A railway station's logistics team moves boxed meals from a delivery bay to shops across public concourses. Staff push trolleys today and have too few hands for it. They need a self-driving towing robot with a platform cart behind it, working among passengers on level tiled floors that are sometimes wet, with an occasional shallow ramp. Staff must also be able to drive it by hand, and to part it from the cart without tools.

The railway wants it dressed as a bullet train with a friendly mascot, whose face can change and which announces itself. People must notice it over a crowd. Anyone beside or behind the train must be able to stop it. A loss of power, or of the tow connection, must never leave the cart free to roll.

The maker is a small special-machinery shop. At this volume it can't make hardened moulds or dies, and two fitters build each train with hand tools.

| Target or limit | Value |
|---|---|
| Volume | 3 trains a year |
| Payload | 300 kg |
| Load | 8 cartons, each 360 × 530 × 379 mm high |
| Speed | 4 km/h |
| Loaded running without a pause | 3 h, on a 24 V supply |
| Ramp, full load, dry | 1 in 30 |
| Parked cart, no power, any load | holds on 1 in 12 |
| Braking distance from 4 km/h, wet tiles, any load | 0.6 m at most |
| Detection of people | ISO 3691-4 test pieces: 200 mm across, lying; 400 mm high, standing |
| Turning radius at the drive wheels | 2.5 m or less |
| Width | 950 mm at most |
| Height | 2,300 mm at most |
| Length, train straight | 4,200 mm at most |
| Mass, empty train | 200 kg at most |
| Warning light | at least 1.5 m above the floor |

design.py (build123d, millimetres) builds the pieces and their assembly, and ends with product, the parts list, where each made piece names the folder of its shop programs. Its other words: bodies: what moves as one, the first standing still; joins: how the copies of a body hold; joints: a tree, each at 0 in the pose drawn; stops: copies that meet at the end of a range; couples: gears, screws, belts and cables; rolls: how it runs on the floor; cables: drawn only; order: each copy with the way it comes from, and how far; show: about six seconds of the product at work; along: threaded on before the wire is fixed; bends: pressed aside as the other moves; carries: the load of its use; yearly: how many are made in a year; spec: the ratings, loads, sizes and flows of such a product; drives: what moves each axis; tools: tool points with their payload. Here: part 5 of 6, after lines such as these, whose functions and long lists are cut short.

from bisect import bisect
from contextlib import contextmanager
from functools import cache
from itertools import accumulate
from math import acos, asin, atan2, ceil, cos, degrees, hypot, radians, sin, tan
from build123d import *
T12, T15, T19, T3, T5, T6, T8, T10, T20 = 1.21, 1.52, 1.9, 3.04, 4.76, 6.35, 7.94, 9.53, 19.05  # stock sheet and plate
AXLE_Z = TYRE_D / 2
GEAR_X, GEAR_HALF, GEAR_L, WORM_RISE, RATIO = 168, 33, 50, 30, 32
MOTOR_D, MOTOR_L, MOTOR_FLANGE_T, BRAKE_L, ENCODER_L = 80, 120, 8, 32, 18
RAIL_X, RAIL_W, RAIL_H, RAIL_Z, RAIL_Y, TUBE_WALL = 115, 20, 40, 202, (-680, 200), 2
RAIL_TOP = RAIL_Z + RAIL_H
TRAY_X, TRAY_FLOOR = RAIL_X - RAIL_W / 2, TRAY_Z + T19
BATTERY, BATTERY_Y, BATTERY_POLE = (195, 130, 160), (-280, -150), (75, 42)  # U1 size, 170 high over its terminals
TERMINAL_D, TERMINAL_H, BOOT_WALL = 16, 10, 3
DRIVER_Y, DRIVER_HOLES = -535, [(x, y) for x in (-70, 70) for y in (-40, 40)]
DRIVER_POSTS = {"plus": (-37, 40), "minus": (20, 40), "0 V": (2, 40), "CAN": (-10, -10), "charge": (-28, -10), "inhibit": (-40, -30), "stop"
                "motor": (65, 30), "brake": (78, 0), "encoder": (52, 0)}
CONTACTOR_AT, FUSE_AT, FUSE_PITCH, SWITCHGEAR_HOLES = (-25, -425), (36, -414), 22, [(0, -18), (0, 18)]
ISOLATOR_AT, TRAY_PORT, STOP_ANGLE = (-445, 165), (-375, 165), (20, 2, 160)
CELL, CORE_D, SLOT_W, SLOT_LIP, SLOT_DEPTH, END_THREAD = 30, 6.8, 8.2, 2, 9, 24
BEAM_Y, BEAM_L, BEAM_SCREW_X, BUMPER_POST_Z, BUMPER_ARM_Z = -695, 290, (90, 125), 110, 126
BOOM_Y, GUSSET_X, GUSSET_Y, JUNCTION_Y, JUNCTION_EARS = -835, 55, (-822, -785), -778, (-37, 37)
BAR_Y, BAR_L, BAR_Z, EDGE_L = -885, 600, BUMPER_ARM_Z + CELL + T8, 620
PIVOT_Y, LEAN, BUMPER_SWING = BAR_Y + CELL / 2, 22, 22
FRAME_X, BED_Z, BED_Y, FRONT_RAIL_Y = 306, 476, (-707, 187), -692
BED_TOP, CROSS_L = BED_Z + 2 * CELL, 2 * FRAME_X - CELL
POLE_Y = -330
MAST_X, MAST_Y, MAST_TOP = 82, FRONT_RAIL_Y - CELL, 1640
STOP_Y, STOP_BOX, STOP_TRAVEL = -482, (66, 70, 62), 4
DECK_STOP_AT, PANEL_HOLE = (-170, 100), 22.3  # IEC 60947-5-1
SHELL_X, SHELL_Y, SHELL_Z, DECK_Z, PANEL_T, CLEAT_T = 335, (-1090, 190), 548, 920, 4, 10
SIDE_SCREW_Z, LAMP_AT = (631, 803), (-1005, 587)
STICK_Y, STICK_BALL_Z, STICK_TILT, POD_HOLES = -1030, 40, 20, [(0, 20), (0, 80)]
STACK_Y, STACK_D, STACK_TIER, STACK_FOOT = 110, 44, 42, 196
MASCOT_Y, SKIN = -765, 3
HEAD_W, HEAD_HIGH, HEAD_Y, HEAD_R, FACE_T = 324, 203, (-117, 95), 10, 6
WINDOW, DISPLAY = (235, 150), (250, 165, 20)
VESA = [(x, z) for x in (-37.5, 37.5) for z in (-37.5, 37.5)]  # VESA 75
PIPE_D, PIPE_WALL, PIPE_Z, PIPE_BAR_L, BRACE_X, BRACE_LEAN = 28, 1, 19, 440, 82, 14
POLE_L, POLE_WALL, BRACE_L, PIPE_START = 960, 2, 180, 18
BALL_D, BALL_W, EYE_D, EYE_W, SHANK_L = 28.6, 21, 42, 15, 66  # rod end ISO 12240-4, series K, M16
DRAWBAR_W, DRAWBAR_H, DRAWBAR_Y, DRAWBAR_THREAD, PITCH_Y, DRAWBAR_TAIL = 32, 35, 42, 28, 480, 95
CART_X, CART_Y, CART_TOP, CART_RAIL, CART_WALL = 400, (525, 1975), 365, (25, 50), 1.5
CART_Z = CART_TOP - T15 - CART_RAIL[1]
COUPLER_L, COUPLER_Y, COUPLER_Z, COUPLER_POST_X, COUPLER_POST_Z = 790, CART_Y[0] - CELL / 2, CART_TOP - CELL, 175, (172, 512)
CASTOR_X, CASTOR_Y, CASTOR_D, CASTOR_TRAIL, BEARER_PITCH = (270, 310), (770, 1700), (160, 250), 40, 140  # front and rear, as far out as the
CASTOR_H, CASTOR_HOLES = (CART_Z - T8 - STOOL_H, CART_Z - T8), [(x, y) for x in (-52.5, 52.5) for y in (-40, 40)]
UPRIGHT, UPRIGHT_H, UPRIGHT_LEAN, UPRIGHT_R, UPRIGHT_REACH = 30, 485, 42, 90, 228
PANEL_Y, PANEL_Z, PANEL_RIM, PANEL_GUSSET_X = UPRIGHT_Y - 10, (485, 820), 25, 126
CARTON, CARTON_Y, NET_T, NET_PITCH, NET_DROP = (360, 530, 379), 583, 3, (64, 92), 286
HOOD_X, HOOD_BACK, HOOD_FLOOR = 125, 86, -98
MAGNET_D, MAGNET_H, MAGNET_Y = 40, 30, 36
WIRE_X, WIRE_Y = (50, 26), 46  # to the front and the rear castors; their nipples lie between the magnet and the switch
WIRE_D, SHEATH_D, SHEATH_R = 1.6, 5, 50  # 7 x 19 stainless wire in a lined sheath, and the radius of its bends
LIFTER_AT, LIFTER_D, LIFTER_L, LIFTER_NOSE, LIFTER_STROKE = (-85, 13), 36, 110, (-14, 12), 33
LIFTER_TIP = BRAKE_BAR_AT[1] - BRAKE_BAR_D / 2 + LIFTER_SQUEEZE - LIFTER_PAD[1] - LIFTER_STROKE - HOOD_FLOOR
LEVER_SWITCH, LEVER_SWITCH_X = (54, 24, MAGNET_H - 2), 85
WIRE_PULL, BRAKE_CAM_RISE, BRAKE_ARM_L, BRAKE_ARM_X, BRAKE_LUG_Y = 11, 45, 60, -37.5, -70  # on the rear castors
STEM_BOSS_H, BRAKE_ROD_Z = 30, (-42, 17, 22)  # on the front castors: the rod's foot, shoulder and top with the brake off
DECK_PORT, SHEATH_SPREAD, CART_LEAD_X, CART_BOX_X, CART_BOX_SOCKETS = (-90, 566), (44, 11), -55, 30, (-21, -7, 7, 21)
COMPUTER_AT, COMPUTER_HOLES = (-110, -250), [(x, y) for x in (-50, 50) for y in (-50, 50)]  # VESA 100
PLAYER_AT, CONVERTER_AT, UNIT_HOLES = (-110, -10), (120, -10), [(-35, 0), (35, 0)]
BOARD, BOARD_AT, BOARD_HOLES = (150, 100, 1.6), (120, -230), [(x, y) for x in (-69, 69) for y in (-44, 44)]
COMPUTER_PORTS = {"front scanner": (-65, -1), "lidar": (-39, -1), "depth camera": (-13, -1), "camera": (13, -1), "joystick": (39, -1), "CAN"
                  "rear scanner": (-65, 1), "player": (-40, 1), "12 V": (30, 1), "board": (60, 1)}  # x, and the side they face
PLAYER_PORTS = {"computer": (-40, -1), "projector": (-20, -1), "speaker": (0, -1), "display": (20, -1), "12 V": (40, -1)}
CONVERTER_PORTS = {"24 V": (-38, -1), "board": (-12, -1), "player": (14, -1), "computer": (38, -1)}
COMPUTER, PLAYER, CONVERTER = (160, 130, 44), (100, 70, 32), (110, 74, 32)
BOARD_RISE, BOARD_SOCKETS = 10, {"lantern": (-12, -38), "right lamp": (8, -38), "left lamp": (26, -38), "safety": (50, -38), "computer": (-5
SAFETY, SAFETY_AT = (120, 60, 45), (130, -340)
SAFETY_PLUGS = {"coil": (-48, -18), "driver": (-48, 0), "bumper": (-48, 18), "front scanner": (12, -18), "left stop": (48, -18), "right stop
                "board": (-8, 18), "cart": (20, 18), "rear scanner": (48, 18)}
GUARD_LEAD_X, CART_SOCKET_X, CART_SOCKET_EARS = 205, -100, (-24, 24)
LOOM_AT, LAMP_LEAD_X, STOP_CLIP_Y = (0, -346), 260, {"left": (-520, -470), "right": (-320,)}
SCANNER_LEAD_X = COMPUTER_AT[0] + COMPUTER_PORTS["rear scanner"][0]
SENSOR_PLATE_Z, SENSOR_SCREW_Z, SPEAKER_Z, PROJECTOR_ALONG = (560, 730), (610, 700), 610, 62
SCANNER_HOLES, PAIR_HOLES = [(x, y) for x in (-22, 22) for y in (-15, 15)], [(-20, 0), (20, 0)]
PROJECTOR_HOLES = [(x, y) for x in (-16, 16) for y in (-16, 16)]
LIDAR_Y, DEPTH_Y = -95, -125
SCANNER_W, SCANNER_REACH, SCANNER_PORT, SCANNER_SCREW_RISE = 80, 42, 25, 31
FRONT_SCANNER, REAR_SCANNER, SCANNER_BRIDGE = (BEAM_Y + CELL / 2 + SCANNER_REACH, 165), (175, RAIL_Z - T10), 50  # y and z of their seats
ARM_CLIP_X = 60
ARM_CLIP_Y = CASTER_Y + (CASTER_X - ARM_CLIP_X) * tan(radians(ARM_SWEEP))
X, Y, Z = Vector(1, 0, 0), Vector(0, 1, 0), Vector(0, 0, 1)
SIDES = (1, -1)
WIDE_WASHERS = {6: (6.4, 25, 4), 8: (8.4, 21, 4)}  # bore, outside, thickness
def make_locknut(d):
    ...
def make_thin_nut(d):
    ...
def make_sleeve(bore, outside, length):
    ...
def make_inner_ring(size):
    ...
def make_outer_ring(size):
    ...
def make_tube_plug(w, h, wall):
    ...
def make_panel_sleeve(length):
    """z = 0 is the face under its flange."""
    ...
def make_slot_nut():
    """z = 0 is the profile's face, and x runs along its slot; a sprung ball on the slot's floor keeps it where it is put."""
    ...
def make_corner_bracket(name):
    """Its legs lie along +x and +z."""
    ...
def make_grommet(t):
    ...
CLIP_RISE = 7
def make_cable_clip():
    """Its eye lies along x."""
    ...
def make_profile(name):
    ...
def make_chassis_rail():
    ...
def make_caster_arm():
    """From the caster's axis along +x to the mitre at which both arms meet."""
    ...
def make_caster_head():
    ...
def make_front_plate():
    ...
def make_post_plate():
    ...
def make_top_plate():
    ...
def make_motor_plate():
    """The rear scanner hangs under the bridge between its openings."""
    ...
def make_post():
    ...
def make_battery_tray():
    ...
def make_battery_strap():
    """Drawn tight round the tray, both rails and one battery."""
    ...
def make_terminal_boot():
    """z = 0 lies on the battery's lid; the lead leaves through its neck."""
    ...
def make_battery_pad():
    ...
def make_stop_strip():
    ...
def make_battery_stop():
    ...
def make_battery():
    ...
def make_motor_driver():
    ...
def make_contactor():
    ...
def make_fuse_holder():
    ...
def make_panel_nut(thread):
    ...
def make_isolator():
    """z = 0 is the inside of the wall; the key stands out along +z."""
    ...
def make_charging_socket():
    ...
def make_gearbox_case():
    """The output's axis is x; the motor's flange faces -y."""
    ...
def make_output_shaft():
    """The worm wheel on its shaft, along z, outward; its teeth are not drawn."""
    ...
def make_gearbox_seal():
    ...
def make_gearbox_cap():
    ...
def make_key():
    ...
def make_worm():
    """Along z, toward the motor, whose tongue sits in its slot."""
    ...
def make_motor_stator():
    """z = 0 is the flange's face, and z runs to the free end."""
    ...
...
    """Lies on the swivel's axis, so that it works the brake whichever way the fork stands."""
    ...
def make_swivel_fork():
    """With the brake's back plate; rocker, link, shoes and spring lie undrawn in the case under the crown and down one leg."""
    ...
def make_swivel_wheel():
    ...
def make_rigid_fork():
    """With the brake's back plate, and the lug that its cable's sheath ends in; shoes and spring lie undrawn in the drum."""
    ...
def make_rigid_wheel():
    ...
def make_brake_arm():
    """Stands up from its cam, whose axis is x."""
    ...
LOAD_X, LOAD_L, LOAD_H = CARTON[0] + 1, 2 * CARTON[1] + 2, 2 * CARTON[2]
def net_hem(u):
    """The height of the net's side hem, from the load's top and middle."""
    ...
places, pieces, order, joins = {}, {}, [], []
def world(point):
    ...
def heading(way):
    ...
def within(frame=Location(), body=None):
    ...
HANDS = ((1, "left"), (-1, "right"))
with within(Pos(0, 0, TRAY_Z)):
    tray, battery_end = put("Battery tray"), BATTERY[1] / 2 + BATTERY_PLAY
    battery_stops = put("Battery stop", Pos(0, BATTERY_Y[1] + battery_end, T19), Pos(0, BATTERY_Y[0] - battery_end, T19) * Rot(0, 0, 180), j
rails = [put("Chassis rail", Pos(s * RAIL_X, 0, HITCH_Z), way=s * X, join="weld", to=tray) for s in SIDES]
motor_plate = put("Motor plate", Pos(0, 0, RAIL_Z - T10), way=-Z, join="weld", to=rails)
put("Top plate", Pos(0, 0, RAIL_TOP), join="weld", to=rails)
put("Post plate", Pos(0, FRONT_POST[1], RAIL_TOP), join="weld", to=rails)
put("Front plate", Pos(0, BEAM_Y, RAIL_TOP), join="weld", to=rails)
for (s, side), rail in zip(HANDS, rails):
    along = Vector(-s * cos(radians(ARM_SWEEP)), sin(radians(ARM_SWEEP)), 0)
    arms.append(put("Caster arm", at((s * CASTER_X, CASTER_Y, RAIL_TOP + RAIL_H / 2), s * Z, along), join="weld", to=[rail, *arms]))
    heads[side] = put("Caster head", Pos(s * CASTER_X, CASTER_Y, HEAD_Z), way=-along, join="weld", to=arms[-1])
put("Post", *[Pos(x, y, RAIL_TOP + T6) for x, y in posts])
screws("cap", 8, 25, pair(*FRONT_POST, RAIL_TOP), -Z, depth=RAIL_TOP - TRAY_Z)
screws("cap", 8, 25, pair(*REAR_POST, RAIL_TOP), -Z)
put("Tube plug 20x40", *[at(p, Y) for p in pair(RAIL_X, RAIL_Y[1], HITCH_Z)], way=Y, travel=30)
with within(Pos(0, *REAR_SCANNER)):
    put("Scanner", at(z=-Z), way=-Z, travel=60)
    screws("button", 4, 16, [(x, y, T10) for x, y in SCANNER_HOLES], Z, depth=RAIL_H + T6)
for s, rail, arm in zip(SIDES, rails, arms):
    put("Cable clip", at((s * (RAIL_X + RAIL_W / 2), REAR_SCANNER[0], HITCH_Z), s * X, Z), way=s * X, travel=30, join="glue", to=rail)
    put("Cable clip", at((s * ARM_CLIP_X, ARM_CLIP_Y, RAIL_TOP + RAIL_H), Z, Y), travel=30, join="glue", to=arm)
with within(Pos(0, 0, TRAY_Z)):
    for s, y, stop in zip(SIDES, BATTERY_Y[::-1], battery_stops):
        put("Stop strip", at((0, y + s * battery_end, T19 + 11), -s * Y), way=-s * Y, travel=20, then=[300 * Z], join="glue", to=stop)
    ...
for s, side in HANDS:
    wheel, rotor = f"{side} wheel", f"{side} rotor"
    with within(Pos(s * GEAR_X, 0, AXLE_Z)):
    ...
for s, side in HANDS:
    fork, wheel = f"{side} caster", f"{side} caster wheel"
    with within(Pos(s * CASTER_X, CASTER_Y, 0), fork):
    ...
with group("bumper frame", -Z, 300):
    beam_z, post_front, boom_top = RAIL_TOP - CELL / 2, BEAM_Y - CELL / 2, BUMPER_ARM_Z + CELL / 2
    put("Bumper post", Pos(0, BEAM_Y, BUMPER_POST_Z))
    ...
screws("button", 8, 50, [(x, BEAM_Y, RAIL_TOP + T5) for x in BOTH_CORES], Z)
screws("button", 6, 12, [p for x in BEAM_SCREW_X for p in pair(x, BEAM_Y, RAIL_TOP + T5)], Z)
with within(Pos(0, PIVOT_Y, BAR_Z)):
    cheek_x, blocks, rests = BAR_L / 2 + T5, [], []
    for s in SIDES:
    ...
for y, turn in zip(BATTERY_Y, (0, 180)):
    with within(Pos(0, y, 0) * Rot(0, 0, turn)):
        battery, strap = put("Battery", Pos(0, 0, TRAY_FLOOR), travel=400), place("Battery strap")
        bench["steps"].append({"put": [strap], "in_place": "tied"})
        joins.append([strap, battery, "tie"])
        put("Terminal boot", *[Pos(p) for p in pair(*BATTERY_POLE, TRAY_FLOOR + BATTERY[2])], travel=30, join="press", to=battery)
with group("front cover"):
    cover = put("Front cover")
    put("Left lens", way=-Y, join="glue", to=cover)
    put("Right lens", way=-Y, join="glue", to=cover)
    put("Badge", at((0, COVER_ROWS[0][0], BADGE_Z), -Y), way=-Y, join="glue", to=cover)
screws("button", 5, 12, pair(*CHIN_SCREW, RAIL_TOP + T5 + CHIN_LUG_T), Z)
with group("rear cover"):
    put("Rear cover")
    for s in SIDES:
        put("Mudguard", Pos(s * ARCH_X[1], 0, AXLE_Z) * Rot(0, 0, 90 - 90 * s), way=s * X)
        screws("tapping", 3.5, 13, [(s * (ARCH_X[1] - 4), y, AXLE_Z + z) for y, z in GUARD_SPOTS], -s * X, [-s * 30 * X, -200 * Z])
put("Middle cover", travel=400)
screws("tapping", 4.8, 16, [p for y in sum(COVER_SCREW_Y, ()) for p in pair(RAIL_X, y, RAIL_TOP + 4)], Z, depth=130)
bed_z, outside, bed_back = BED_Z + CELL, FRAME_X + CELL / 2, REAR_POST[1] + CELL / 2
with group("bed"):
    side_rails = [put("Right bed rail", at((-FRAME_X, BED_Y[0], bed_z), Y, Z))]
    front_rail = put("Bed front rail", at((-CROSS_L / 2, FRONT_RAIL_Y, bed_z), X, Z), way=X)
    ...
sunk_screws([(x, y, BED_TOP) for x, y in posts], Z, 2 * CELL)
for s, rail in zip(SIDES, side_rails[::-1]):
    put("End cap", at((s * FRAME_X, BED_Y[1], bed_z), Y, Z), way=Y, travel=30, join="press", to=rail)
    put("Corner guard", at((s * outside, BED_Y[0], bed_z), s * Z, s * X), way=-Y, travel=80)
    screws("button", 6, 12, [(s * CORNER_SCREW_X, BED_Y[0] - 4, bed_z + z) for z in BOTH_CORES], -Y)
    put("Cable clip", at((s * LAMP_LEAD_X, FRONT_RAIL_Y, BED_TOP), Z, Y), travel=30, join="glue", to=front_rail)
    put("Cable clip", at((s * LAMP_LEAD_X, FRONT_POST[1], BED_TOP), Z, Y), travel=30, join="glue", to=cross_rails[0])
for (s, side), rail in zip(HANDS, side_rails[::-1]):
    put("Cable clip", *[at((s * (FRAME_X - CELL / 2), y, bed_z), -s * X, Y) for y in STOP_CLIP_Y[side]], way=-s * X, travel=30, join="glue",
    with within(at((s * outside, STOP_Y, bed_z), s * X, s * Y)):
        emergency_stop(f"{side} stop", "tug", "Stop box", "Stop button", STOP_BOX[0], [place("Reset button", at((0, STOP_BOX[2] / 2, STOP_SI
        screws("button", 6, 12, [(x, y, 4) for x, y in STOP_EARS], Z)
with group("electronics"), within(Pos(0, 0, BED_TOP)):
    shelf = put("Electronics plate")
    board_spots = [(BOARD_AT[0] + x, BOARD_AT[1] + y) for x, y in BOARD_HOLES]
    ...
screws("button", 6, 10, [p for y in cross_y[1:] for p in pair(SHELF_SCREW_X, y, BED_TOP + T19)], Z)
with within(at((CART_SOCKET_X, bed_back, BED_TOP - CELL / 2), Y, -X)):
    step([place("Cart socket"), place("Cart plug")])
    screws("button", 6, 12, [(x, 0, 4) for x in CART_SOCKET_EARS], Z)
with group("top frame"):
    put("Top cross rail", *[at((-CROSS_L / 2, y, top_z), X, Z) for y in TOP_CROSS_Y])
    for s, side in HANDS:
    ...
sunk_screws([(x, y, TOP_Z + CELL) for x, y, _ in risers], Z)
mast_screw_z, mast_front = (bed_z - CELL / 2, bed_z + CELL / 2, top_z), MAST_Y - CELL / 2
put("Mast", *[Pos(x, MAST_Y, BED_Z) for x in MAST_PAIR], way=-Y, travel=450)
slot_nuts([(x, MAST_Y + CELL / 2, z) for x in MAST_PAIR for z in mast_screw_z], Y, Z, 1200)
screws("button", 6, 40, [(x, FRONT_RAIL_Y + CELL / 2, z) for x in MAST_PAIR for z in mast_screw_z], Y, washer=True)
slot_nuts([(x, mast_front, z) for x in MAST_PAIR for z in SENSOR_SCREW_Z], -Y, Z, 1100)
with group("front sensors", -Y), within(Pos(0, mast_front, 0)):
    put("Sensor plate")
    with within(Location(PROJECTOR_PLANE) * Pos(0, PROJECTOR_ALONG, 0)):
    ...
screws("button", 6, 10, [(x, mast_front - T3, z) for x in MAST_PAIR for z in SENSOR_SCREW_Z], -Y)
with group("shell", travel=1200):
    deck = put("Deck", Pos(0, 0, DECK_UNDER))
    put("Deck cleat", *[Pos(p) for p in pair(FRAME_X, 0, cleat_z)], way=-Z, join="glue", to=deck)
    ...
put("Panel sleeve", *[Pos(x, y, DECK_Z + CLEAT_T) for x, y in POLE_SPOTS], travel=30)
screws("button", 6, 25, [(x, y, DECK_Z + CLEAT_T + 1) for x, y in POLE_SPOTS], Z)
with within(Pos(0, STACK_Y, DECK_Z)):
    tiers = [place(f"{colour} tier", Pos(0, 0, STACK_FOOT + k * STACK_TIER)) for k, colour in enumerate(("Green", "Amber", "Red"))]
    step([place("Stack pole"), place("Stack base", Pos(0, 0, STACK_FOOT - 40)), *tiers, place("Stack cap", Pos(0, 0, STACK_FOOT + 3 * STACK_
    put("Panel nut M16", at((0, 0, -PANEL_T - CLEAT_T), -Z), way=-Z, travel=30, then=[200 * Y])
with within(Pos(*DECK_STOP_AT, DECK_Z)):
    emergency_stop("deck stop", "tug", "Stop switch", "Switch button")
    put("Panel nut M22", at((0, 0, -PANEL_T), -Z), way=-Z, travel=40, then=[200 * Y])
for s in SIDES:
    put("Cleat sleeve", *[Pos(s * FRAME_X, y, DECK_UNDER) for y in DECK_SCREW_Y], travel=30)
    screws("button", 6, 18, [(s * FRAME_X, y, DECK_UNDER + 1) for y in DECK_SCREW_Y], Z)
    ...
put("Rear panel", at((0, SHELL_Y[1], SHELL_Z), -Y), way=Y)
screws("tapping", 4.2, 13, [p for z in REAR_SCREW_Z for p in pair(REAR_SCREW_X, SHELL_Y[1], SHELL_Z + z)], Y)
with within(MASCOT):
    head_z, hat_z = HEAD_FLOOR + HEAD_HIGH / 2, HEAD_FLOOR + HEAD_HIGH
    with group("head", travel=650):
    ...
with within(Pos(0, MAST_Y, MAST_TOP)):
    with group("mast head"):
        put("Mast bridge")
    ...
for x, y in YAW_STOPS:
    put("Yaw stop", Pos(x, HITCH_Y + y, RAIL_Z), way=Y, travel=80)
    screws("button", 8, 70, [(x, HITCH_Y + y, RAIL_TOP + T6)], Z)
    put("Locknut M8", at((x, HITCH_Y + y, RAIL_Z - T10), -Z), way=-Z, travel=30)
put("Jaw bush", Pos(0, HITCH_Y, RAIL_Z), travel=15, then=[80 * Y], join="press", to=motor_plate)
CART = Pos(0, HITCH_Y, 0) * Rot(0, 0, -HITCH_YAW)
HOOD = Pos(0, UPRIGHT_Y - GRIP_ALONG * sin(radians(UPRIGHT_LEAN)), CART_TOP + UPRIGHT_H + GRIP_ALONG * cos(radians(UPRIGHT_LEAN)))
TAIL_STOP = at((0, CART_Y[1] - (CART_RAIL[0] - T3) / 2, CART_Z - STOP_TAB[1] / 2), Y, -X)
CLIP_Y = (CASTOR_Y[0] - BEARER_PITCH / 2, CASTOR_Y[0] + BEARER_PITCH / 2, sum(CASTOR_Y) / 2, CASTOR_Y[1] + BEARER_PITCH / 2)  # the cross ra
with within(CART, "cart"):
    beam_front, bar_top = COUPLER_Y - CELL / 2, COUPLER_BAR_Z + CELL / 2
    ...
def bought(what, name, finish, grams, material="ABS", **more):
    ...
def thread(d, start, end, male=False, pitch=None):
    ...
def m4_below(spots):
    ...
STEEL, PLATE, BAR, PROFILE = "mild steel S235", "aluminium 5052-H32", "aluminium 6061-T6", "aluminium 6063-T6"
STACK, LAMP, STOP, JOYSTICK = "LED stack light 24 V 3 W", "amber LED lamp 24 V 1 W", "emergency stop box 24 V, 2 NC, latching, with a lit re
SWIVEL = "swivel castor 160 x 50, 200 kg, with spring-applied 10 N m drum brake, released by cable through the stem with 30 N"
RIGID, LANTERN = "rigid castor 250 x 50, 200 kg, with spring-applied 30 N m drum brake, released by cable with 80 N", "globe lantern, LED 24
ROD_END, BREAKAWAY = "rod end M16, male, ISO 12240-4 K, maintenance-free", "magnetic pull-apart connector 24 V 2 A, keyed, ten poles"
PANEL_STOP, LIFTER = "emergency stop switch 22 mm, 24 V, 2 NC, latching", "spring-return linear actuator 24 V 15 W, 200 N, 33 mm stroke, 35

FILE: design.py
bought("safety laser scanner 24 V 6 W, 270 degrees, protective field to 3 m, two OSSD outputs and a data port", "Scanner", "#1b1b1d plastic", 500, threads=m4_below(SCANNER_HOLES))
bought("speaker 8 ohm 5 W", "Speaker", "black plastic", 230, threads=m4_below(PAIR_HOLES))
bought("LED floor projector 12 V 15 W", "Projector", "#222 paint", 380, PROFILE, threads=m4_below(PROJECTOR_HOLES))
bought("3D laser scanner 12 V 7 W", "Lidar", "#3a3c40 paint", 265, PROFILE, threads=m4_below([(x, y) for x, y in SCANNER_HOLES if y > 0]))
bought("depth camera USB 5 V 3 W", "Depth camera", "aluminium", 75, PROFILE, threads=m4_below(UNIT_HOLES))
bought(LANTERN, "Lantern base", "white plastic", 160, threads=m4_below([(x * 1.5, 0) for x, _ in PAIR_HOLES]))
bought(LANTERN, "Lantern globe", "#fff6e0 plastic", 240, "acrylic")
bought(LAMP, "Lamp body", "black plastic", 25, threads=[thread(22, (0, 0, 0), (0, 0, -26), True, 1.5)])
bought(LAMP, "Lamp lens", "#d97a14 plastic", 10, "PC")
bought(JOYSTICK, "Joystick pod", "#1b1b1d plastic", 330, threads=m4_below(POD_HOLES))
bought(JOYSTICK, "Keypad", "#c9cacc plastic", 5)
bought(JOYSTICK, "Joystick", "#151516 plastic", 35)
bought(STACK, "Stack pole", "aluminium", 70, PROFILE, threads=[thread(16, (0, 0, 0), (0, 0, -22), True, 1.5)])
bought(STACK, "Stack base", "#e2e4dc plastic", 40)
bought(STACK, "Stack cap", "#e2e4dc plastic", 8)
for colour, shade in (("Green", "#2fd89a"), ("Amber", "#d9781e"), ("Red", "#a82420")):
    bought(STACK, f"{colour} tier", f"{shade} plastic", 35, "PC")
bought("10.1 inch display 12 V 6 W, VESA 75", "Display", "black plastic", 560, threads=m4_below(VESA))
bought("pipe cap 28", "Pipe cap", "black rubber", 10, "rubber EPDM")
bought("pipe plug 24 with 1/4-20 stud", "Camera mount", "black plastic", 22, "PA6", threads=[thread(6.35, (0, 0, 8), (0, 0, 14), True, 1.27)])
bought("360 degree camera USB 5 V 4 W", "Camera", "black plastic", 180, threads=[thread(6.35, (0, 0, 0), (0, 0, 8), pitch=1.27)])
bought("rubber buffer sleeve 30 x 40 on a 12 mm steel tube", "Yaw stop", "black rubber", 45, "rubber NR")
bought("rubber buffer 30 x 40 M8", "Buffer", "black rubber", 50, "rubber NR", threads=[thread(8, (0, 0, 0), (0, 0, -10), True)])
bought("ground shaft 16 f7 x 380, both ends tapped M8", "Pitch shaft", "steel", 580, "hardened shaft steel",
       threads=[thread(8, (0, 0, 0), (0, 0, END_THREAD)), thread(8, (0, 0, PITCH_SHAFT_L), (0, 0, PITCH_SHAFT_L - END_THREAD))])
bought("self-adhesive grip tape, wound to 22 x 100", "Brake grip", "#9c3a2c plastic", 30, "TPE")
bought("thrust pad DIN 6311 25, for M12", "Thrust pad", "blackened steel", 32, "steel C45")
bought(ROD_END, "Rod end", "zinc steel", 150, "steel C45", threads=[thread(16, (0, 26, 0), (0, SHANK_L, 0), True)])
bought(ROD_END, "Rod end ball", "steel", 55, "bearing steel 100Cr6")
bought("R-clip 3 mm for a 16 mm pin", "R-clip", "zinc steel", 7, "spring steel", flexible=True)
bought("holding magnet 40 x 30, 24 V 5 W, 400 N", "Brake magnet", "zinc steel", 240, STEEL, threads=[thread(5, (0, 0, 0), (0, 0, 12))])
bought(LIFTER, "Lifter case", "aluminium", 330, PROFILE, threads=[thread(16, (0, 0, LIFTER_NOSE[0]), (0, 0, LIFTER_NOSE[1]), True, 1.5)])
bought(LIFTER, "Lifter rod", "stainless steel", 50, "stainless steel 304", threads=[thread(6, (0, 0, LIFTER_TIP), (0, 0, LIFTER_TIP - 14))])
bought("rubber buffer 25 x 10 M6", "Lifter pad", "black rubber", 14, "rubber NR", threads=[thread(6, (0, 0, 0), (0, 0, -10), True)])
bought("inductive safety switch 24 V, block form, 4 mm range, two OSSD outputs", "Lever switch", "#e0c22c plastic", 60, "PBT-GF30", threads=m4_below(PAIR_HOLES))
bought("sensor and actuator junction box, four M8 sockets, 2 A each", "Cart junction box", "black plastic", 50, "PA6")
bought("round spacer 12 x 36, tapped M5", "Brake stop", "zinc steel", 30, STEEL, threads=[thread(5, (0, 0, 0), (0, 0, 12))])
bought("clamp collar 10 x 24 x 9", "Bar collar", "blackened steel", 24, STEEL)
bought("brake cable adjuster M6 x 24", "Cable adjuster", "zinc steel", 8, STEEL, threads=[thread(6, (0, 0, -12), (0, 0, 12), True)])
bought("ball nipple 8 mm, swaged on a 1.6 mm brake wire", "Cable nipple", "stainless steel", 2, "stainless steel 304")
bought("self-adhesive cable clip 20 x 20", "Cable clip", "black plastic", 2, "PA6")
bought("trolley corner bumper 70 x 70 x 50", "Cart corner", "#4a7fc0 plastic", 90, "rubber EPDM")
bought(SWIVEL, "Swivel plate", "zinc steel", 720, STEEL)
bought(SWIVEL, "Brake rod", "zinc steel", 16, STEEL)
bought(SWIVEL, "Swivel fork", "zinc steel", 1400, STEEL)
bought(SWIVEL, "Swivel wheel", "black rubber", 1200, "PA6")
bought(RIGID, "Rigid fork", "zinc steel", 2100, STEEL)
bought(RIGID, "Brake arm", "zinc steel", 70, STEEL)
bought(RIGID, "Rigid wheel", "black rubber", 2200, "PA6")
bought("carton 360 x 530 x 379", "Carton", "#b39a76 paint", 700, "card", prop=True)
bought("cargo net, knotted cord", "Net", "#efe8d2 fabric", 900, "fabric")


# ---------------------------------------------------------------- ropes and cables, most of them

def cable(d, *corners, finish="black rubber", body="tug", ends=None, radius=None):
    """Runs straight from corner to corner, and rounds each at three diameters or the radius given; ends: the bodies that hold its ends, if they are others."""
    points = [Vector(c) for c in corners]
    ways = [(b - a).normalized() for a, b in zip(points, points[1:])]
    through = [(points[0], ways[0])]
    for corner, before, after in zip(points[1:], ways, ways[1:]):
        setback = (radius or 3.05 * d) * tan(radians(before.get_angle(after)) / 2)
        through += [(corner - before * setback, before), (corner + after * setback, after)]
    through.append((points[-1], ways[-1]))
    first, last = ends or (body, body)
    holders = [first, *[body] * (len(through) - 2), last]
    cables.append({"d": d, "finish": finish, "through": [[holder, world(point), heading(way)] for holder, (point, way) in zip(holders, through)]})


def jump(d, start, height, *over, end, **more):
    """From one upright terminal up to a height, across, and down onto another."""
    cable(d, start, *[(*spot[:2], height) for spot in (start, *over, end)], end, **more)


def driver(post, side=1):
    x, y = DRIVER_POSTS[post]
    return side * x, DRIVER_Y + y, TRAY_FLOOR + 58


def port(unit, name, lead=40):
    """A unit's socket, and the point before it where its lead may turn."""
    (u, v), (_, l, h), ports = {"computer": (COMPUTER_AT, COMPUTER, COMPUTER_PORTS), "player": (PLAYER_AT, PLAYER, PLAYER_PORTS), "converter": (CONVERTER_AT, CONVERTER, CONVERTER_PORTS)}[unit]
    x, side = ports[name]
    return [(u + x, v + side * (l / 2 + 10 + out), BED_TOP + T19 + h / 2) for out in (0, lead)]


def socket(name, height):
    """A socket of the stop board, and the point above it where its lead may turn."""
    x, y = BOARD_AT[0] + BOARD_SOCKETS[name][0], BOARD_AT[1] + BOARD_SOCKETS[name][1]
    return [(x, y, BED_TOP + BOARD_RISE + BOARD[2] + 1), (x, y, height)]


def plug(name, height):
    """A plug of the safety controller, and the point above it where its lead may turn."""
    x, y = SAFETY_AT[0] + SAFETY_PLUGS[name][0], SAFETY_AT[1] + SAFETY_PLUGS[name][1]
    return [(x, y, BED_TOP + T19 + SAFETY[2] + 10), (x, y, height)]


# 24 V, 60 A: two 12.8 V 50 Ah LiFePO4 batteries in series, 60 A fuse, isolator, contactor, motor driver; 10 mm2. Ahead of the fuse each battery's own protection clears a short.
#   Of their 1,280 Wh 90% is used: 3.3 hours of towing 300 kg at 4 km/h without a pause (343 W), or 5 hours if the train stands half the time.
#   Each motor (14 A rated, 37 A for a few seconds, 2 x 4 mm2), brake (0.5 A) and encoder (5 V) has its own lead to the motor driver, which takes its commands over CAN.
# Charging, 8 A at 28.8 V: from the socket through its own 15 A fuse to the batteries' side of the isolator; 1.5 mm2. The charger's third pin inhibits the driver.
# 24 V, 10 A: from the isolator through the 10 A fuse to the converter, and on to the stop board's screw plug; 1.5 mm2.
#   The board switches the stack light, both amber lamps and the lantern (2 A fuse), and feeds the safety controller and all that hangs on it (3.15 A fuse, 2.1 A).
# Stop circuit: four stop buttons (left, right, deck, cart's tail), both hoop switches, the safety edge, both scanners' protective fields and the brake lever's switch each reach
#   the safety controller on two channels; the board adds the computer's watchdog pulse from a high-side transistor. Any of them drops five outputs: the contactor's coil, the driver's
#   safe torque off, the only supply of both motor brakes, the magnet that holds the cart's brakes off, and the brake lifter.
#   A scanner's stop clears by itself once the field has been free for 2 s; the others latch until a reset button is pressed and let go.
#   Restart needs the contactor's mirror contact to show it open, and the lever down. With the tug still braked, magnet and lifter (0.6 A) are fed for 1.2 s, and the lifter is let go;
#   the drives go live only if the lever then stays up. The cart's lead has ten cores: 24 V, 0 V, magnet, lifter, two for the switch and four for the stop; without a cart a bridging plug stands in.
# 12 V, 10 A: from the converter to the computer and the media player.
#   The computer reads both scanners, and feeds and reads the lidar, the joystick and both cameras (USB, 5 V); the player feeds the display, projector and speaker.
# Cable ties and lugs are left out
cables = []
RED, GREY, CREAM = "#b3261e rubber", "#8a8c8e rubber", "#efe8d2 fabric"
pole_z, fuse_z, stud_z, riser_y = TRAY_FLOOR + BATTERY[2] + TERMINAL_H, TRAY_FLOOR + 36, TRAY_FLOOR + 72, LOOM_AT[1] - 10.5
pole_x, front_pole, rear_pole = BATTERY_POLE[0], BATTERY_Y[0] + BATTERY_POLE[1], BATTERY_Y[1] - BATTERY_POLE[1]
(charge_x, main_x, control_x), fuse_rear, fuse_front = (FUSE_AT[0] + k * FUSE_PITCH for k in (-1, 0, 1)), FUSE_AT[1] + 20, FUSE_AT[1] - 20
stud_in, stud_out = ((CONTACTOR_AT[0] + s * 12, CONTACTOR_AT[1], stud_z) for s in SIDES)
isolator_x, (switch_y, switch_z), socket_x = TRAY_X - T19 - 42, ISOLATOR_AT, T19 + 24 - TRAY_X

jump(6, (-pole_x, front_pole, pole_z), 296, end=(-pole_x, rear_pole, pole_z))
cable(6, (pole_x, front_pole, pole_z), (pole_x, front_pole, 296), (main_x, riser_y, 296), (main_x, riser_y, 185), (main_x, fuse_rear, 185), (main_x, fuse_rear, fuse_z), finish=RED)
cable(6, (main_x, fuse_front, fuse_z), (main_x, fuse_front, switch_z), (isolator_x, switch_y + 11, switch_z), finish=RED)
cable(6, (isolator_x, switch_y - 11, switch_z), (stud_in[0], -463, switch_z), (stud_in[0], -463, 204), (*stud_in[:2], 204), stud_in, finish=RED)
jump(6, stud_out, 204, end=driver("plus"), finish=RED)
cable(6, (pole_x, rear_pole, pole_z), (pole_x, rear_pole, 312), (20, riser_y, 312), (20, riser_y, 228), (*driver("minus")[:2], 228), driver("minus"))
cable(3, (socket_x, switch_y - 4, switch_z), (-68, switch_y - 4, switch_z), (-68, switch_y - 4, fuse_z + 4), (-55, fuse_rear + 4, fuse_z + 4), (charge_x - 20, fuse_rear + 4, fuse_z + 4), (charge_x - 4, fuse_rear, fuse_z - 3), finish=RED)
cable(3, (charge_x + 4, fuse_front, fuse_z - 4), (main_x - 4, fuse_front, fuse_z - 4), finish=RED)
cable(3, (socket_x, switch_y + 4, switch_z), (-60, switch_y + 4, switch_z), (-60, switch_y + 4, 186), (-60, -480, 186), (*driver("charge")[:2], 186), driver("charge"))
cable(3, (socket_x, switch_y, switch_z + 6), (-69, switch_y, switch_z + 6), (-69, switch_y, 192), (-69, -470, 192), (*driver("inhibit")[:2], 178), driver("inhibit"), finish=GREY)
cable(3, (isolator_x + 5, switch_y - 11, switch_z - 4), (isolator_x + 5, switch_y - 11, 150), (control_x, fuse_front, 150), (control_x, fuse_front, fuse_z), finish=RED)
supply, before = (Vector(p) for p in port("converter", "24 V"))
cable(3, (control_x, fuse_rear, fuse_z), (control_x, fuse_rear, 155), (8, riser_y, 165), (8, riser_y, 575), (8, -200, 575), before + 3 * X, supply + 3 * X, finish=RED)
cable(3, driver("0 V"), (*driver("0 V")[:2], 215), (2, riser_y, 215), (2, riser_y, 575), (2, -200, 575), before - 3 * X, supply - 3 * X)
cable(5, driver("CAN"), (*driver("CAN")[:2], 222), (-10, riser_y, 222), (-10, riser_y, 560), *port("computer", "CAN", 31.5)[::-1], finish=GREY)
cable(5, *plug("driver", 622), (-14, LOOM_AT[1] - 3, 622), (-14, LOOM_AT[1] - 3, 234), (*driver("stop")[:2], 234), driver("stop"), finish=GREY)
cable(4, *plug("coil", 610), (-4, riser_y, 610), (-4, riser_y, 190), (CONTACTOR_AT[0], -380, 150), (CONTACTOR_AT[0], -380, 120), (CONTACTOR_AT[0], CONTACTOR_AT[1] + 28, 120))

for s in SIDES:
    motor_x, motor_z, (port_y, port_z), motor_end = s * GEAR_X, AXLE_Z + WORM_RISE, TRAY_PORT, -GEAR_L - MOTOR_L
    for d, post, height, (y, z), lead in (
            (9, "motor", 221, (port_y + 4, port_z), [(motor_x, motor_end + 12, motor_z + MOTOR_D / 2), (motor_x, motor_end + 12, 232), (motor_x, -260, 232), (motor_x, -310, port_z)]),
            (4, "brake", 198, (port_y - 4.5, port_z + 3), [(motor_x, motor_end - 16, motor_z + 35), (motor_x, motor_end - 16, 212), (motor_x + s * 14, -240, 212), (motor_x + s * 14, -310, port_z + 3)]),
            (5, "encoder", 200, (port_y - 4.5, port_z - 3), [(motor_x, motor_end - BRAKE_L - ENCODER_L, motor_z), (motor_x, -250, motor_z), (motor_x + s * 24, -300, port_z - 3)])):
        end = driver(post, s)
        cable(d, *lead, (lead[-1][0], y, z), (end[0], y, z), (end[0], y, height), (*end[:2], height), end)

junction_x, boom_z, switch_at = -CELL - 28, BUMPER_ARM_Z, (PIVOT_Y + SWITCH_SPOT[0], BAR_Z + SWITCH_SPOT[1])
cable(3.5, (-250, BAR_Y - CELL - 3, BAR_Z - 12.8), (-250, BAR_Y - CELL - 3, 140), (-250, -850, 140), (-85, JUNCTION_Y - 18, boom_z), (junction_x, JUNCTION_Y - 18, boom_z))
for s, y in ((-1, JUNCTION_Y), (1, JUNCTION_Y + 18)):
    cable(3.5, (s * (cheek_x - 32), *switch_at), (s * 258, *switch_at), (s * 258, -848, switch_at[1] - 10), (s * 258, -848, 160), (s * 20 - 95, -848, 160), (s * 20 - 95, y, boom_z), (junction_x, y, boom_z))
cable(6, (-CELL - 15, JUNCTION_Y + 28, boom_z), (-CELL - 15, -722, boom_z), (-122, -730, 235), (-174, -700, 316), (-212, -625, 300), (-222, -570, 255), (-150, -520, 255), (-135, -350, 300),
      (-8, LOOM_AT[1] + 8, 315), (-8, LOOM_AT[1] + 8, 632), *plug("bumper", 632)[::-1], finish=GREY)
gland = (outside + STOP_SIDE_Z, STOP_Y - STOP_BOX[1] / 2 - 14, bed_z)
clip_x, clip_z = FRAME_X - CELL / 2 - CLIP_RISE, BED_TOP + CLIP_RISE
cable(6, gland, (gland[0], -560, bed_z), (gland[0], -560, 465), (clip_x, -560, 465), (clip_x, -560, bed_z), (clip_x, -430, bed_z), (clip_x, -430, 620), *plug("left stop", 620)[::-1], finish=GREY)
cable(6, (-gland[0], 2 * STOP_Y - gland[1], bed_z), (-gland[0], -355, bed_z), (-gland[0], -355, 465), (-clip_x, -355, 465), (-clip_x, -355, bed_z), (-clip_x, -285, bed_z), (-clip_x, -285, 705),
      *plug("right stop", 705)[::-1], finish=GREY)
cable(6, (*DECK_STOP_AT, DECK_Z - 34), (*DECK_STOP_AT, 720), *plug("deck stop", 720)[::-1], finish=GREY)
for s, side in HANDS:
    lead_x = s * LAMP_LEAD_X
    cable(4, (s * (SHELL_X - 26), *LAMP_AT), (lead_x, *LAMP_AT), (lead_x, -780, clip_z), (lead_x, -360, clip_z), (lead_x, -340, 660), *socket(f"{side} lamp", 660)[::-1])
cable(6, (0, STACK_Y, DECK_Z + STACK_FOOT - 40), (0, STACK_Y, 680), *socket("stack", 620)[::-1])
cable(5, *socket("safety", 612), *plug("board", 612)[::-1], finish=GREY)
cart_socket = (CART_SOCKET_X, bed_back + 17, BED_TOP - CELL / 2 + 18)
jump(6, plug("cart", 0)[0], 680, (60, 40), end=cart_socket)
cable(5, *port("converter", "board"), *socket("24 V", 600)[::-1])
cable(4, *port("computer", "board", 20), (20, -150, 600), *socket("computer", 600)[::-1], finish=GREY)
cable(5, *port("converter", "computer", 75), (20, -132, 545), *port("computer", "12 V")[::-1])
cable(5, *port("converter", "player", 20), (134, -77, 600), (0, -90, 600), *port("player", "12 V", 35)[::-1])
cable(5, port("player", "computer")[0], *port("computer", "player")[::-1], finish=GREY)

arm_clip_z, rail_clip_x = RAIL_TOP + RAIL_H + CLIP_RISE, RAIL_X + RAIL_W / 2 + CLIP_RISE
loom_y = LOOM_AT[1] + 5.5
for s, loom_x, end in ((-1, -5, [(-5, LOOM_AT[1] - 1, 305), (-5, LOOM_AT[1] - 1, 600), (-41, -326, 600), (-135, -365, 600), *port("computer", "front scanner")[::-1]]),
                       (1, 13, [(13, loom_y, 646), *plug("front scanner", 646)[::-1]])):
    x, y, z = s * ARM_CLIP_X, FRONT_SCANNER[0], FRONT_SCANNER[1] - SCANNER_PORT
    cable(6, (s * SCANNER_W / 2, y, z), (x, y, z), (x, y, arm_clip_z), (x, ARM_CLIP_Y + 50, arm_clip_z), (x, loom_y, 272), (loom_x, loom_y, 272), *end)
for s, x, turn, end in ((-1, SCANNER_LEAD_X, 10, port("computer", "rear scanner", 110)[::-1]), (1, GUARD_LEAD_X, -130, [(GUARD_LEAD_X, -130, 636), *plug("rear scanner", 636)[::-1]])):
    y, z, rise = REAR_SCANNER[0], REAR_SCANNER[1] - SCANNER_PORT, clip_z + T19
    cable(6, (s * SCANNER_W / 2, y, z), (s * rail_clip_x, y, z), (s * rail_clip_x, y, 310), (x, bed_back + 20, 440), (x, bed_back + 20, rise), (x, turn, rise), *end, finish=GREY)
projector, speaker = (Location(PROJECTOR_PLANE) * Pos(-32, PROJECTOR_ALONG, 25)).position + Y * mast_front, Vector(-45, mast_front - 27, SPEAKER_Z)
for d, name, start, x, z in ((5, "projector", projector, -130, 690), (4, "speaker", speaker, -110, 625)):
    cable(d, start, (x, start.Y, start.Z), (x, -400, z), (x, -95, z), *port("player", name)[::-1])
display = (0, MASCOT_Y + HEAD_Y[0] + FACE_T + 2 + DISPLAY[2], DECK_Z + head_z)
cable(6, display, (0, MAST_Y, display[2]), (0, MAST_Y, 640), (-90, -400, 640), (-90, -95, 640), *port("player", "display")[::-1])
cable(5, (*POD_CABLE_AT, DECK_Z), (*POD_CABLE_AT, 840), (-30, -640, 840), (-71, -400, 600), *port("computer", "joystick", 75)[::-1])
camera_z = DECK_Z + PIPE_Z + PIPE_START + POLE_L + 25
cable(4, (0, POLE_Y + 13, camera_z), (0, POLE_Y + 34, camera_z), (0, POLE_Y + 17, camera_z - 90), (0, POLE_Y + 17, 1300), (0, POLE_Y + 26, 1230), (*POLE_CABLE_AT, 1000), (*POLE_CABLE_AT, 850),
      (-97, -365, 700), *port("computer", "camera")[::-1])

slot_x = MAST_X - 9.5  # the mast's leads lie in its inner slots
cable(6, *port("computer", "lidar"), (-35, -660, 590), (-35, MAST_Y, 590), (-35, MAST_Y, 630), (-slot_x, MAST_Y, 690), (-slot_x, MAST_Y, MAST_TOP - 18), (-15, MAST_Y, MAST_TOP - 18),
      (-15, MAST_Y + LIDAR_Y + 57.5, MAST_TOP - 18))
depth_y, depth_z = MAST_Y + DEPTH_Y, MAST_TOP + T5 + 13
cable(3.5, *port("computer", "depth camera"), (45, -660, 575), (45, MAST_Y - 2, 575), (45, MAST_Y - 2, 610), (slot_x, MAST_Y - 2, 660), (slot_x, MAST_Y - 2, 1590), (45, MAST_Y - 2, 1590),
      (45, MAST_Y - 50, 1590), (72, depth_y, 1590), (72, depth_y, depth_z), (48, depth_y, depth_z))
cable(3.5, *socket("lantern", 640), (35, MAST_Y + 2, 640), (35, MAST_Y + 2, 680), (slot_x, MAST_Y + 2, 740), (slot_x, MAST_Y + 2, 1612), (0, MAST_Y + 2, 1612), (0, MAST_Y + 2, MAST_TOP + T5 + 12))

# The brake cables run from the lever down and aslant to the deck's grommet, and under the deck to the four castors.
# The leads of lifter, magnet, lever switch and tail stop meet in the junction box, whose trunk hangs in a loop over the hitch pin.
with within(CART):
    hood_y, hood_z, sheath_z, panel_front = HOOD.position.Y, HOOD.position.Z, CART_Z - CLIP_RISE, PANEL_Y - PANEL_RIM - 8
    for s, side in HANDS:
        for kind, wire_x, spread, (u, v) in zip(("front", "rear"), WIRE_X, SHEATH_SPREAD, ((6, -1.5), (2.6, 3))):
            x, y, drop_x, drop_y, lane = s * wire_x, hood_y + WIRE_Y, DECK_PORT[0] + s * u, DECK_PORT[1] + v, DECK_PORT[0] + s * spread
            way = [(x, y, 860), (drop_x, drop_y, 400), (drop_x, drop_y, sheath_z)]
            if kind == "front":
                stem = Vector(s * CASTOR_X[0], CASTOR_Y[0], CASTOR_H[0])
                way += [(lane, CLIP_Y[0] - 40, sheath_z), (lane, stem.Y, sheath_z), (stem.X, stem.Y, CART_Z + 30)]
                sheath_end, wire_end = stem + Z * STEM_BOSS_H, stem + Z * BRAKE_ROD_Z[2]
            else:
                lug = Vector(s * CASTOR_X[1] + BRAKE_ARM_X, CASTOR_Y[1], CASTOR_H[1] + BRAKE_WIRE_Z)
                way += [(lane, CLIP_Y[1] - 60, sheath_z), (lane, CLIP_Y[2] + 40, sheath_z), lug - Y * 170]
                sheath_end, wire_end = lug + Y * (BRAKE_LUG_Y - 4), lug - Y * 5
            cable(SHEATH_D, (x, y, hood_z + HOOD_FLOOR - 15), *way, sheath_end, body="cart", radius=SHEATH_R)
            cable(WIRE_D, (x, y, hood_z + NIPPLE_Z), *way, wire_end, finish="stainless steel", body="cart", ends=("brake lever", f"cart {side} {kind} brake"), radius=SHEATH_R)
    lifter_foot, lead_z = Vector(LIFTER_AT[0], hood_y + LIFTER_AT[1], hood_z + HOOD_FLOOR + LIFTER_NOSE[0] - LIFTER_L), hood_z + 4
    lifter_x, magnet_x, switch_x, tail_x = (CART_BOX_X + x for x in CART_BOX_SOCKETS)
    tail, port_y = TAIL_STOP.position - Y * 34, DECK_PORT[1] - 5.5
    for x, lead in ((lifter_x, [lifter_foot, lifter_foot - Z * 40]),
                    (magnet_x, [(0, hood_y + MAGNET_Y + MAGNET_D / 2, lead_z), (0, panel_front, lead_z), (magnet_x, panel_front, 880)]),
                    (switch_x, [(LEVER_SWITCH_X, hood_y + MAGNET_Y + LEVER_SWITCH[1] / 2, lead_z), (LEVER_SWITCH_X, panel_front, lead_z), (switch_x, panel_front, 880)]),
                    (tail_x, [tail, tail - Y * 60, (0, CLIP_Y[3] + 30, sheath_z), (0, CLIP_Y[1] - 30, sheath_z), (0, CLIP_Y[0], sheath_z - 10), (DECK_PORT[0], port_y, sheath_z - 10),
                              (DECK_PORT[0], port_y, 392), (tail_x, PANEL_Y - 10, 392), (tail_x, PANEL_Y - 10, 560)])):
        cable(4, *lead, (x, COUPLER_Y, 560), (x, COUPLER_Y, bar_top + 28), body="cart")
    cable(6, (CART_BOX_X - 28, COUPLER_Y, bar_top + 13), (CART_BOX_X - 48, COUPLER_Y, bar_top + 13), *[(CART_LEAD_X + x, y, bar_top + CLIP_RISE) for x, y in ((12, COUPLER_Y), (-26, COUPLER_Y), (-26, PITCH_Y - 20))], body="cart")
    cables[-1]["through"] += [["drawbar", world((0, 0, 340)), heading(-Y)], ["tug", [CART_SOCKET_X, bed_back + 62, BED_TOP - CELL / 2], [0, -1, 0]]]

# The net's hem rope runs across the front and along each side; it is knotted to the eye on the upright, where its tail hangs in a loop and a loose end, and hooked over the deck's rear corner.
with within(CART):
    cable(10, *[(x, CARTON_Y - NET_T - 5, CART_TOP + LOAD_H - NET_DROP) for x in (-GRIP_L / 2, GRIP_L / 2)], finish=CREAM, body="cart")
    for s in SIDES:
        hem = [(s * (LOAD_X + NET_T + 5), CARTON_Y + LOAD_L / 2 + u, CART_TOP + LOAD_H + net_hem(u)) for u in (LOAD_L * (k / 12 - 0.5) for k in range(13))]
        cable(10, (s * 350, 540, 640), (s * 402, 540, 640), (s * 383, 612, 648), *hem[1:], (s * 372, 1760, 575), (s * 380, 1900, 410), (s * 380, 1960, CART_TOP + 5), finish=CREAM, body="cart")
    cable(10, (350, 540, 638), (338, 533, 590), (356, 533, 505), (412, 534, 430), (414, 545, 345), finish=CREAM, body="cart")
    cable(10, (384, 545, 628), (412, 565, 545), (414, 700, 440), (414, 770, 345), (414, 690, 305), (414, 590, 400), (402, 540, 520), (384, 535, 620), finish=CREAM, body="cart")

def copies(piece, shape):
    return [spot * shape for spot in places[piece]]


if __name__ == "__main__":
    assembly = Compound(children=[
        *copies("Battery tray", make_battery_tray()),  # Battery tray
        *copies("Battery stop", make_battery_stop()),  # Battery stop
        *copies("Chassis rail", make_chassis_rail()),  # Chassis rail
        *copies("Motor plate", make_motor_plate()),  # Motor plate
        *copies("Top plate", make_top_plate()),  # Top plate
        *copies("Post plate", make_post_plate()),  # Post plate
        *copies("Front plate", make_front_plate()),  # Front plate
        *copies("Caster arm", make_caster_arm()),  # Caster arm
        *copies("Caster head", make_caster_head()),  # Caster head
        *copies("Post", make_post()),  # Post
        *copies("Tube plug 20x40", make_tube_plug(RAIL_W, RAIL_H, TUBE_WALL)),  # Tube plug 20x40
        *copies("Stop strip", make_stop_strip()),  # Stop strip
        *copies("Battery pad", make_battery_pad()),  # Battery pad
        *copies("Motor driver", make_motor_driver()),  # Motor driver
        *copies("Contactor", make_contactor()),  # Contactor
        *copies("Fuse holder", make_fuse_holder()),  # Fuse holder
        *copies("Isolator", make_isolator()),  # Isolator
        *copies("Panel nut M24", make_panel_nut(24)),  # Panel nut M24
        *copies("Tray grommet", make_grommet(T19)),  # Tray grommet
        *copies("Charging socket", make_charging_socket()),  # Charging socket
        *copies("Gearbox case", make_gearbox_case()),  # Gearbox case
        *copies("Output shaft", make_output_shaft()),  # Output shaft
        *copies("Worm", make_worm()),  # Worm
        *copies("Gearbox bearing inner", make_inner_ring("6004")),  # Gearbox bearing inner
        *copies("Gearbox bearing outer", make_outer_ring("6004")),  # Gearbox bearing outer
        *copies("Gearbox seal", make_gearbox_seal()),  # Gearbox seal
        *copies("Gearbox cap", make_gearbox_cap()),  # Gearbox cap
        *copies("Motor stator", make_motor_stator()),  # Motor stator
        *copies("Motor rotor", make_motor_rotor()),  # Motor rotor
        *copies("Brake", make_brake()),  # Brake
        *copies("Encoder", make_encoder()),  # Encoder
        *copies("Key", make_key()),  # Key
        *copies("Hub", make_hub()),  # Hub
        *copies("Washer M12", make_sleeve(13, 24, 2.5)),  # Washer M12
        *copies("Locknut M12", make_locknut(12)),  # Locknut M12
        *copies("Rim", make_rim()),  # Rim
        *copies("Tyre", make_tyre()),  # Tyre
        *copies("Bearing 6201 inner", make_inner_ring("6201")),  # Bearing 6201 inner
        *copies("Bearing 6201 outer", make_outer_ring("6201")),  # Bearing 6201 outer
        *copies("Stem spacer", make_stem_spacer()),  # Stem spacer
        *copies("Fork crown", make_fork_crown()),  # Fork crown
        *copies("Fork blade", make_fork_blade()),  # Fork blade
        *copies("Stem", make_stem()),  # Stem
        *copies("Stem collar", make_stem_collar()),  # Stem collar
        *copies("Caster cap", make_caster_cap()),  # Caster cap
        *copies("Caster core", make_caster_core()),  # Caster core
        *copies("Caster tyre", make_caster_tyre()),  # Caster tyre
        *copies("Bearing 608 inner", make_inner_ring("608")),  # Bearing 608 inner
        *copies("Bearing 608 outer", make_outer_ring("608")),  # Bearing 608 outer
        *copies("Axle spacer", make_axle_spacer()),  # Axle spacer
        *copies("Axle collar", make_axle_collar()),  # Axle collar
        *copies("Locknut M8", make_locknut(8)),  # Locknut M8
        *copies("Bumper post", make_profile("Bumper post")),  # Bumper post
        *copies("Slot nut", make_slot_nut()),  # Slot nut
        *copies("Bumper boom", make_profile("Bumper boom")),  # Bumper boom
        *copies("Corner bracket", make_corner_bracket("Corner bracket")),  # Corner bracket
        *copies("Junction box", make_junction_box((-18, 0, 18))),  # Junction box
        *copies("Cart junction box", make_junction_box(CART_BOX_SOCKETS)),  # Cart junction box
        *copies("Bumper beam", make_profile("Bumper beam")),  # Bumper beam
        *copies("Bumper gusset", make_bumper_gusset()),  # Bumper gusset
        *copies("Bumper bar", make_profile("Bumper bar")),  # Bumper bar
        *copies("Safety edge", make_safety_edge()),  # Safety edge
        *copies("Tread plate", make_tread_plate()),  # Tread plate
        *copies("Bumper cheek", make_bumper_cheek()),  # Bumper cheek
        *copies("Proximity switch", make_proximity_switch()),  # Proximity switch
        *copies("Panel nut M8", make_panel_nut(8)),  # Panel nut M8
        *copies("Hoop", make_hoop()),  # Hoop
        *copies("Bumper arm", make_bumper_arm()),  # Bumper arm
        *copies("Bumper block", make_bumper_block()),  # Bumper block
        *copies("Shoulder screw", make_shoulder_screw()),  # Shoulder screw
        *copies("Right bed rail", make_profile("Right bed rail")),  # Right bed rail
        *copies("Bed front rail", make_profile("Bed front rail")),  # Bed front rail
        *copies("Bed cross rail", make_profile("Bed cross rail")),  # Bed cross rail
        *copies("Left bed rail", make_profile("Left bed rail")),  # Left bed rail
        *copies("Riser", make_profile("Riser")),  # Riser
        *copies("End cap", make_end_cap(2)),  # End cap
        *copies("Small end cap", make_end_cap(1)),  # Small end cap
        *copies("Corner guard", make_corner_guard()),  # Corner guard
        *copies("Cable clip", make_cable_clip()),  # Cable clip
        *copies("Stop box", make_stop_box()),  # Stop box
        *copies("Stop button", make_stop_button(18)),  # Stop button
        *copies("Stop switch", make_stop_switch()),  # Stop switch
        *copies("Switch button", make_stop_button(12)),  # Switch button
        *copies("Reset button", make_reset_button()),  # Reset button
        *copies("Electronics plate", make_electronics_plate()),  # Electronics plate
        *copies("Standoff", make_sleeve(3, 4.2, 10)),  # Standoff
        *copies("Loom grommet", make_loom_grommet()),  # Loom grommet
        *copies("Computer", make_computer()),  # Computer
        *copies("Media player", make_media_player()),  # Media player
        *copies("Converter", make_converter()),  # Converter
        *copies("Safety controller", make_safety_controller()),  # Safety controller
        *copies("Stop board", make_stop_board()),  # Stop board
        *copies("Scanner bracket", make_scanner_bracket()),  # Scanner bracket
        *copies("Scanner", make_scanner()),  # Scanner
        *copies("Cart socket", make_cart_socket()),  # Cart socket
        *copies("Cart plug", make_cart_plug()),  # Cart plug
        *copies("Top cross rail", make_profile("Top cross rail")),  # Top cross rail
        *copies("Left top rail", make_profile("Left top rail")),  # Left top rail
        *copies("Nose post", make_profile("Nose post")),  # Nose post
        *copies("Right top rail", make_profile("Right top rail")),  # Right top rail
        *copies("Spine", make_spine()),  # Spine
        *copies("Wide washer M6", make_sleeve(*WIDE_WASHERS[6])),  # Wide washer M6
        *copies("Mast", make_profile("Mast")),  # Mast
        *copies("Sensor plate", make_sensor_plate()),  # Sensor plate
        *copies("Projector", make_projector()),  # Projector
        *copies("Speaker", make_speaker()),  # Speaker
        *copies("Deck", make_deck()),  # Deck
        *copies("Deck cleat", make_deck_cleat()),  # Deck cleat
        *copies("Cross cleat", make_cross_cleat()),  # Cross cleat
        *copies("Bulkhead", make_bulkhead()),  # Bulkhead
        *copies("Side panel", make_side_panel()),  # Side panel
        *copies("Corner cleat", make_corner_cleat()),  # Corner cleat
        *copies("Side pad", make_side_pad()),  # Side pad
        *copies("Nose", make_nose()),  # Nose
        *copies("Nose cap", make_nose_cap()),  # Nose cap
        *copies("Torso", make_torso()),  # Torso
        *copies("Mascot arm", make_mascot_arm()),  # Mascot arm
        *copies("Bib", make_bib()),  # Bib
        *copies("Joystick pod", make_joystick_pod()),  # Joystick pod
        *copies("Joystick", make_joystick()),  # Joystick
        *copies("Keypad", make_keypad()),  # Keypad
        *copies("Pole", make_pole()),  # Pole
        *copies("Pipe fork", make_pipe_fork()),  # Pipe fork
        *copies("Pole foot", make_pole_foot()),  # Pole foot
        *copies("Brace", make_brace()),  # Brace
        *copies("Brace foot", make_brace_foot()),  # Brace foot
        *copies("Cross pipe", make_cross_pipe()),  # Cross pipe
        *copies("Pipe cap", make_pipe_cap()),  # Pipe cap
        *copies("Camera mount", make_camera_mount()),  # Camera mount
        *copies("Camera", make_camera()),  # Camera
        *copies("Panel sleeve", make_panel_sleeve(PANEL_T + CLEAT_T)),  # Panel sleeve
        *copies("Green tier", make_stack_tier()),  # Green tier
        *copies("Amber tier", make_stack_tier()),  # Amber tier
        *copies("Red tier", make_stack_tier()),  # Red tier
        *copies("Stack pole", make_stack_pole()),  # Stack pole
        *copies("Stack base", make_stack_base()),  # Stack base
        *copies("Stack cap", make_stack_cap()),  # Stack cap
        *copies("Panel nut M16", make_panel_nut(16)),  # Panel nut M16
        *copies("Cleat sleeve", make_panel_sleeve(CLEAT_T)),  # Cleat sleeve
        *copies("Lamp body", make_lamp_body()),  # Lamp body
        *copies("Lamp lens", make_lamp_lens()),  # Lamp lens
        *copies("Panel nut M22", make_panel_nut(22)),  # Panel nut M22
        *copies("Rear panel", make_rear_panel()),  # Rear panel
        *copies("Head", make_head()),  # Head
        *copies("Hat", make_hat()),  # Hat
        *copies("Hat base", make_hat_base()),  # Hat base
        *copies("Neck", make_neck()),  # Neck
        *copies("Face", make_face()),  # Face
        *copies("Window", make_window()),  # Window
        *copies("Display", make_display()),  # Display
        *copies("Display plate", make_display_plate()),  # Display plate
        *copies("Mast bridge", make_mast_bridge()),  # Mast bridge
        *copies("Lidar", make_lidar()),  # Lidar
        *copies("Depth camera", make_depth_camera()),  # Depth camera
        *copies("Lantern base", make_lantern_base()),  # Lantern base
        *copies("Lantern globe", make_lantern_globe()),  # Lantern globe
        *copies("Front cover", make_front_cover()),  # Front cover
        *copies("Left lens", make_left_lens()),  # Left lens
        *copies("Right lens", make_right_lens()),  # Right lens
        *copies("Badge", make_badge()),  # Badge
        *copies("Rear cover", make_rear_cover()),  # Rear cover
        *copies("Mudguard", make_mudguard()),  # Mudguard
        *copies("Battery", make_battery()),  # Battery
        *copies("Battery strap", make_battery_strap()),  # Battery strap
        *copies("Terminal boot", make_terminal_boot()),  # Terminal boot
        *copies("Middle cover", make_middle_cover()),  # Middle cover
        *copies("Yaw stop", make_yaw_stop()),  # Yaw stop
        *copies("Jaw bush", make_jaw_bush()),  # Jaw bush
        *copies("Drawbar", make_drawbar()),  # Drawbar
        *copies("Bush", make_bush()),  # Bush
        *copies("Rod end", make_rod_end()),  # Rod end
        *copies("Rod end ball", make_rod_end_ball()),  # Rod end ball
        *copies("Thin nut M16", make_thin_nut(16)),  # Thin nut M16
        *copies("Hitch pin", make_hitch_pin()),  # Hitch pin
        *copies("R-clip", make_r_clip()),  # R-clip
        *copies("Pitch shaft", make_pitch_shaft()),  # Pitch shaft
        *copies("Pitch spacer", make_pitch_spacer()),  # Pitch spacer
        *copies("Coupler post", make_profile("Coupler post")),  # Coupler post
        *copies("Wide washer M8", make_sleeve(*WIDE_WASHERS[8])),  # Wide washer M8
        *copies("Coupler beam", make_profile("Coupler beam")),  # Coupler beam
        *copies("Coupler stub", make_profile("Coupler stub")),  # Coupler stub
        *copies("Buffer plate", make_buffer_plate()),  # Buffer plate
        *copies("Buffer", make_buffer()),  # Buffer
        *copies("Coupler bar", make_profile("Coupler bar")),  # Coupler bar
        *copies("Small bracket", make_corner_bracket("Small bracket")),  # Small bracket
        *copies("Rest plate", make_rest_plate()),  # Rest plate
        *copies("Cart side rail", make_cart_side_rail()),  # Cart side rail
        *copies("Crush sleeve", make_crush_sleeve()),  # Crush sleeve
        *copies("Cart cross rail", make_cart_cross_rail()),  # Cart cross rail
        *copies("Castor stool", make_castor_stool()),  # Castor stool
        *copies("Castor plate", make_castor_plate()),  # Castor plate
        *copies("Cart deck", make_cart_deck()),  # Cart deck
        *copies("Upright", make_upright()),  # Upright
        *copies("End panel", make_end_panel()),  # End panel
        *copies("Panel gusset", make_panel_gusset()),  # Panel gusset
        *copies("Rope eye", make_rope_eye()),  # Rope eye
        *copies("Stop tab", make_stop_tab()),  # Stop tab
        *copies("Cart handle", make_cart_handle()),  # Cart handle
        *copies("Brake cover", make_brake_cover()),  # Brake cover
        *copies("Brake cheek", make_brake_cheek()),  # Brake cheek
        *copies("Brake magnet", make_brake_magnet()),  # Brake magnet
        *copies("Brake stop", make_brake_stop()),  # Brake stop
        *copies("Lifter case", make_lifter_case()),  # Lifter case
        *copies("Lifter rod", make_lifter_rod()),  # Lifter rod
        *copies("Lifter pad", make_lifter_pad()),  # Lifter pad
        *copies("Thin nut M16x1.5", make_thin_nut(16)),  # Thin nut M16x1.5
        *copies("Lever switch", make_lever_switch()),  # Lever switch
        *copies("Cable adjuster", make_cable_adjuster()),  # Cable adjuster
        *copies("Thin nut M6", make_thin_nut(6)),  # Thin nut M6
        *copies("Brake lever", make_brake_lever()),  # Brake lever
        *copies("Cable nipple", make_cable_nipple()),  # Cable nipple
        *copies("Bar collar", make_bar_collar()),  # Bar collar
        *copies("Brake bar", make_brake_bar()),  # Brake bar
        *copies("Brake grip", make_brake_grip()),  # Brake grip
        *copies("Deck grommet", make_grommet(T15)),  # Deck grommet
        *copies("Tube plug 30x30", make_tube_plug(UPRIGHT, UPRIGHT, TUBE_WALL)),  # Tube plug 30x30
        *copies("Cart corner", make_cart_corner()),  # Cart corner
        *copies("Swivel plate", make_swivel_plate()),  # Swivel plate
        *copies("Brake rod", make_brake_rod()),  # Brake rod
        *copies("Swivel fork", make_swivel_fork()),  # Swivel fork
        *copies("Swivel wheel", make_swivel_wheel()),  # Swivel wheel
        *copies("Rigid fork", make_rigid_fork()),  # Rigid fork
        *copies("Rigid wheel", make_rigid_wheel()),  # Rigid wheel
        *copies("Brake arm", make_brake_arm()),  # Brake arm
        *copies("Skirt hanger", make_profile("Skirt hanger")),  # Skirt hanger
        *copies("Skirt", make_skirt()),  # Skirt
        *copies("Skirt joint", make_skirt_joint()),  # Skirt joint
        *copies("Skirt strip", make_skirt_strip()),  # Skirt strip
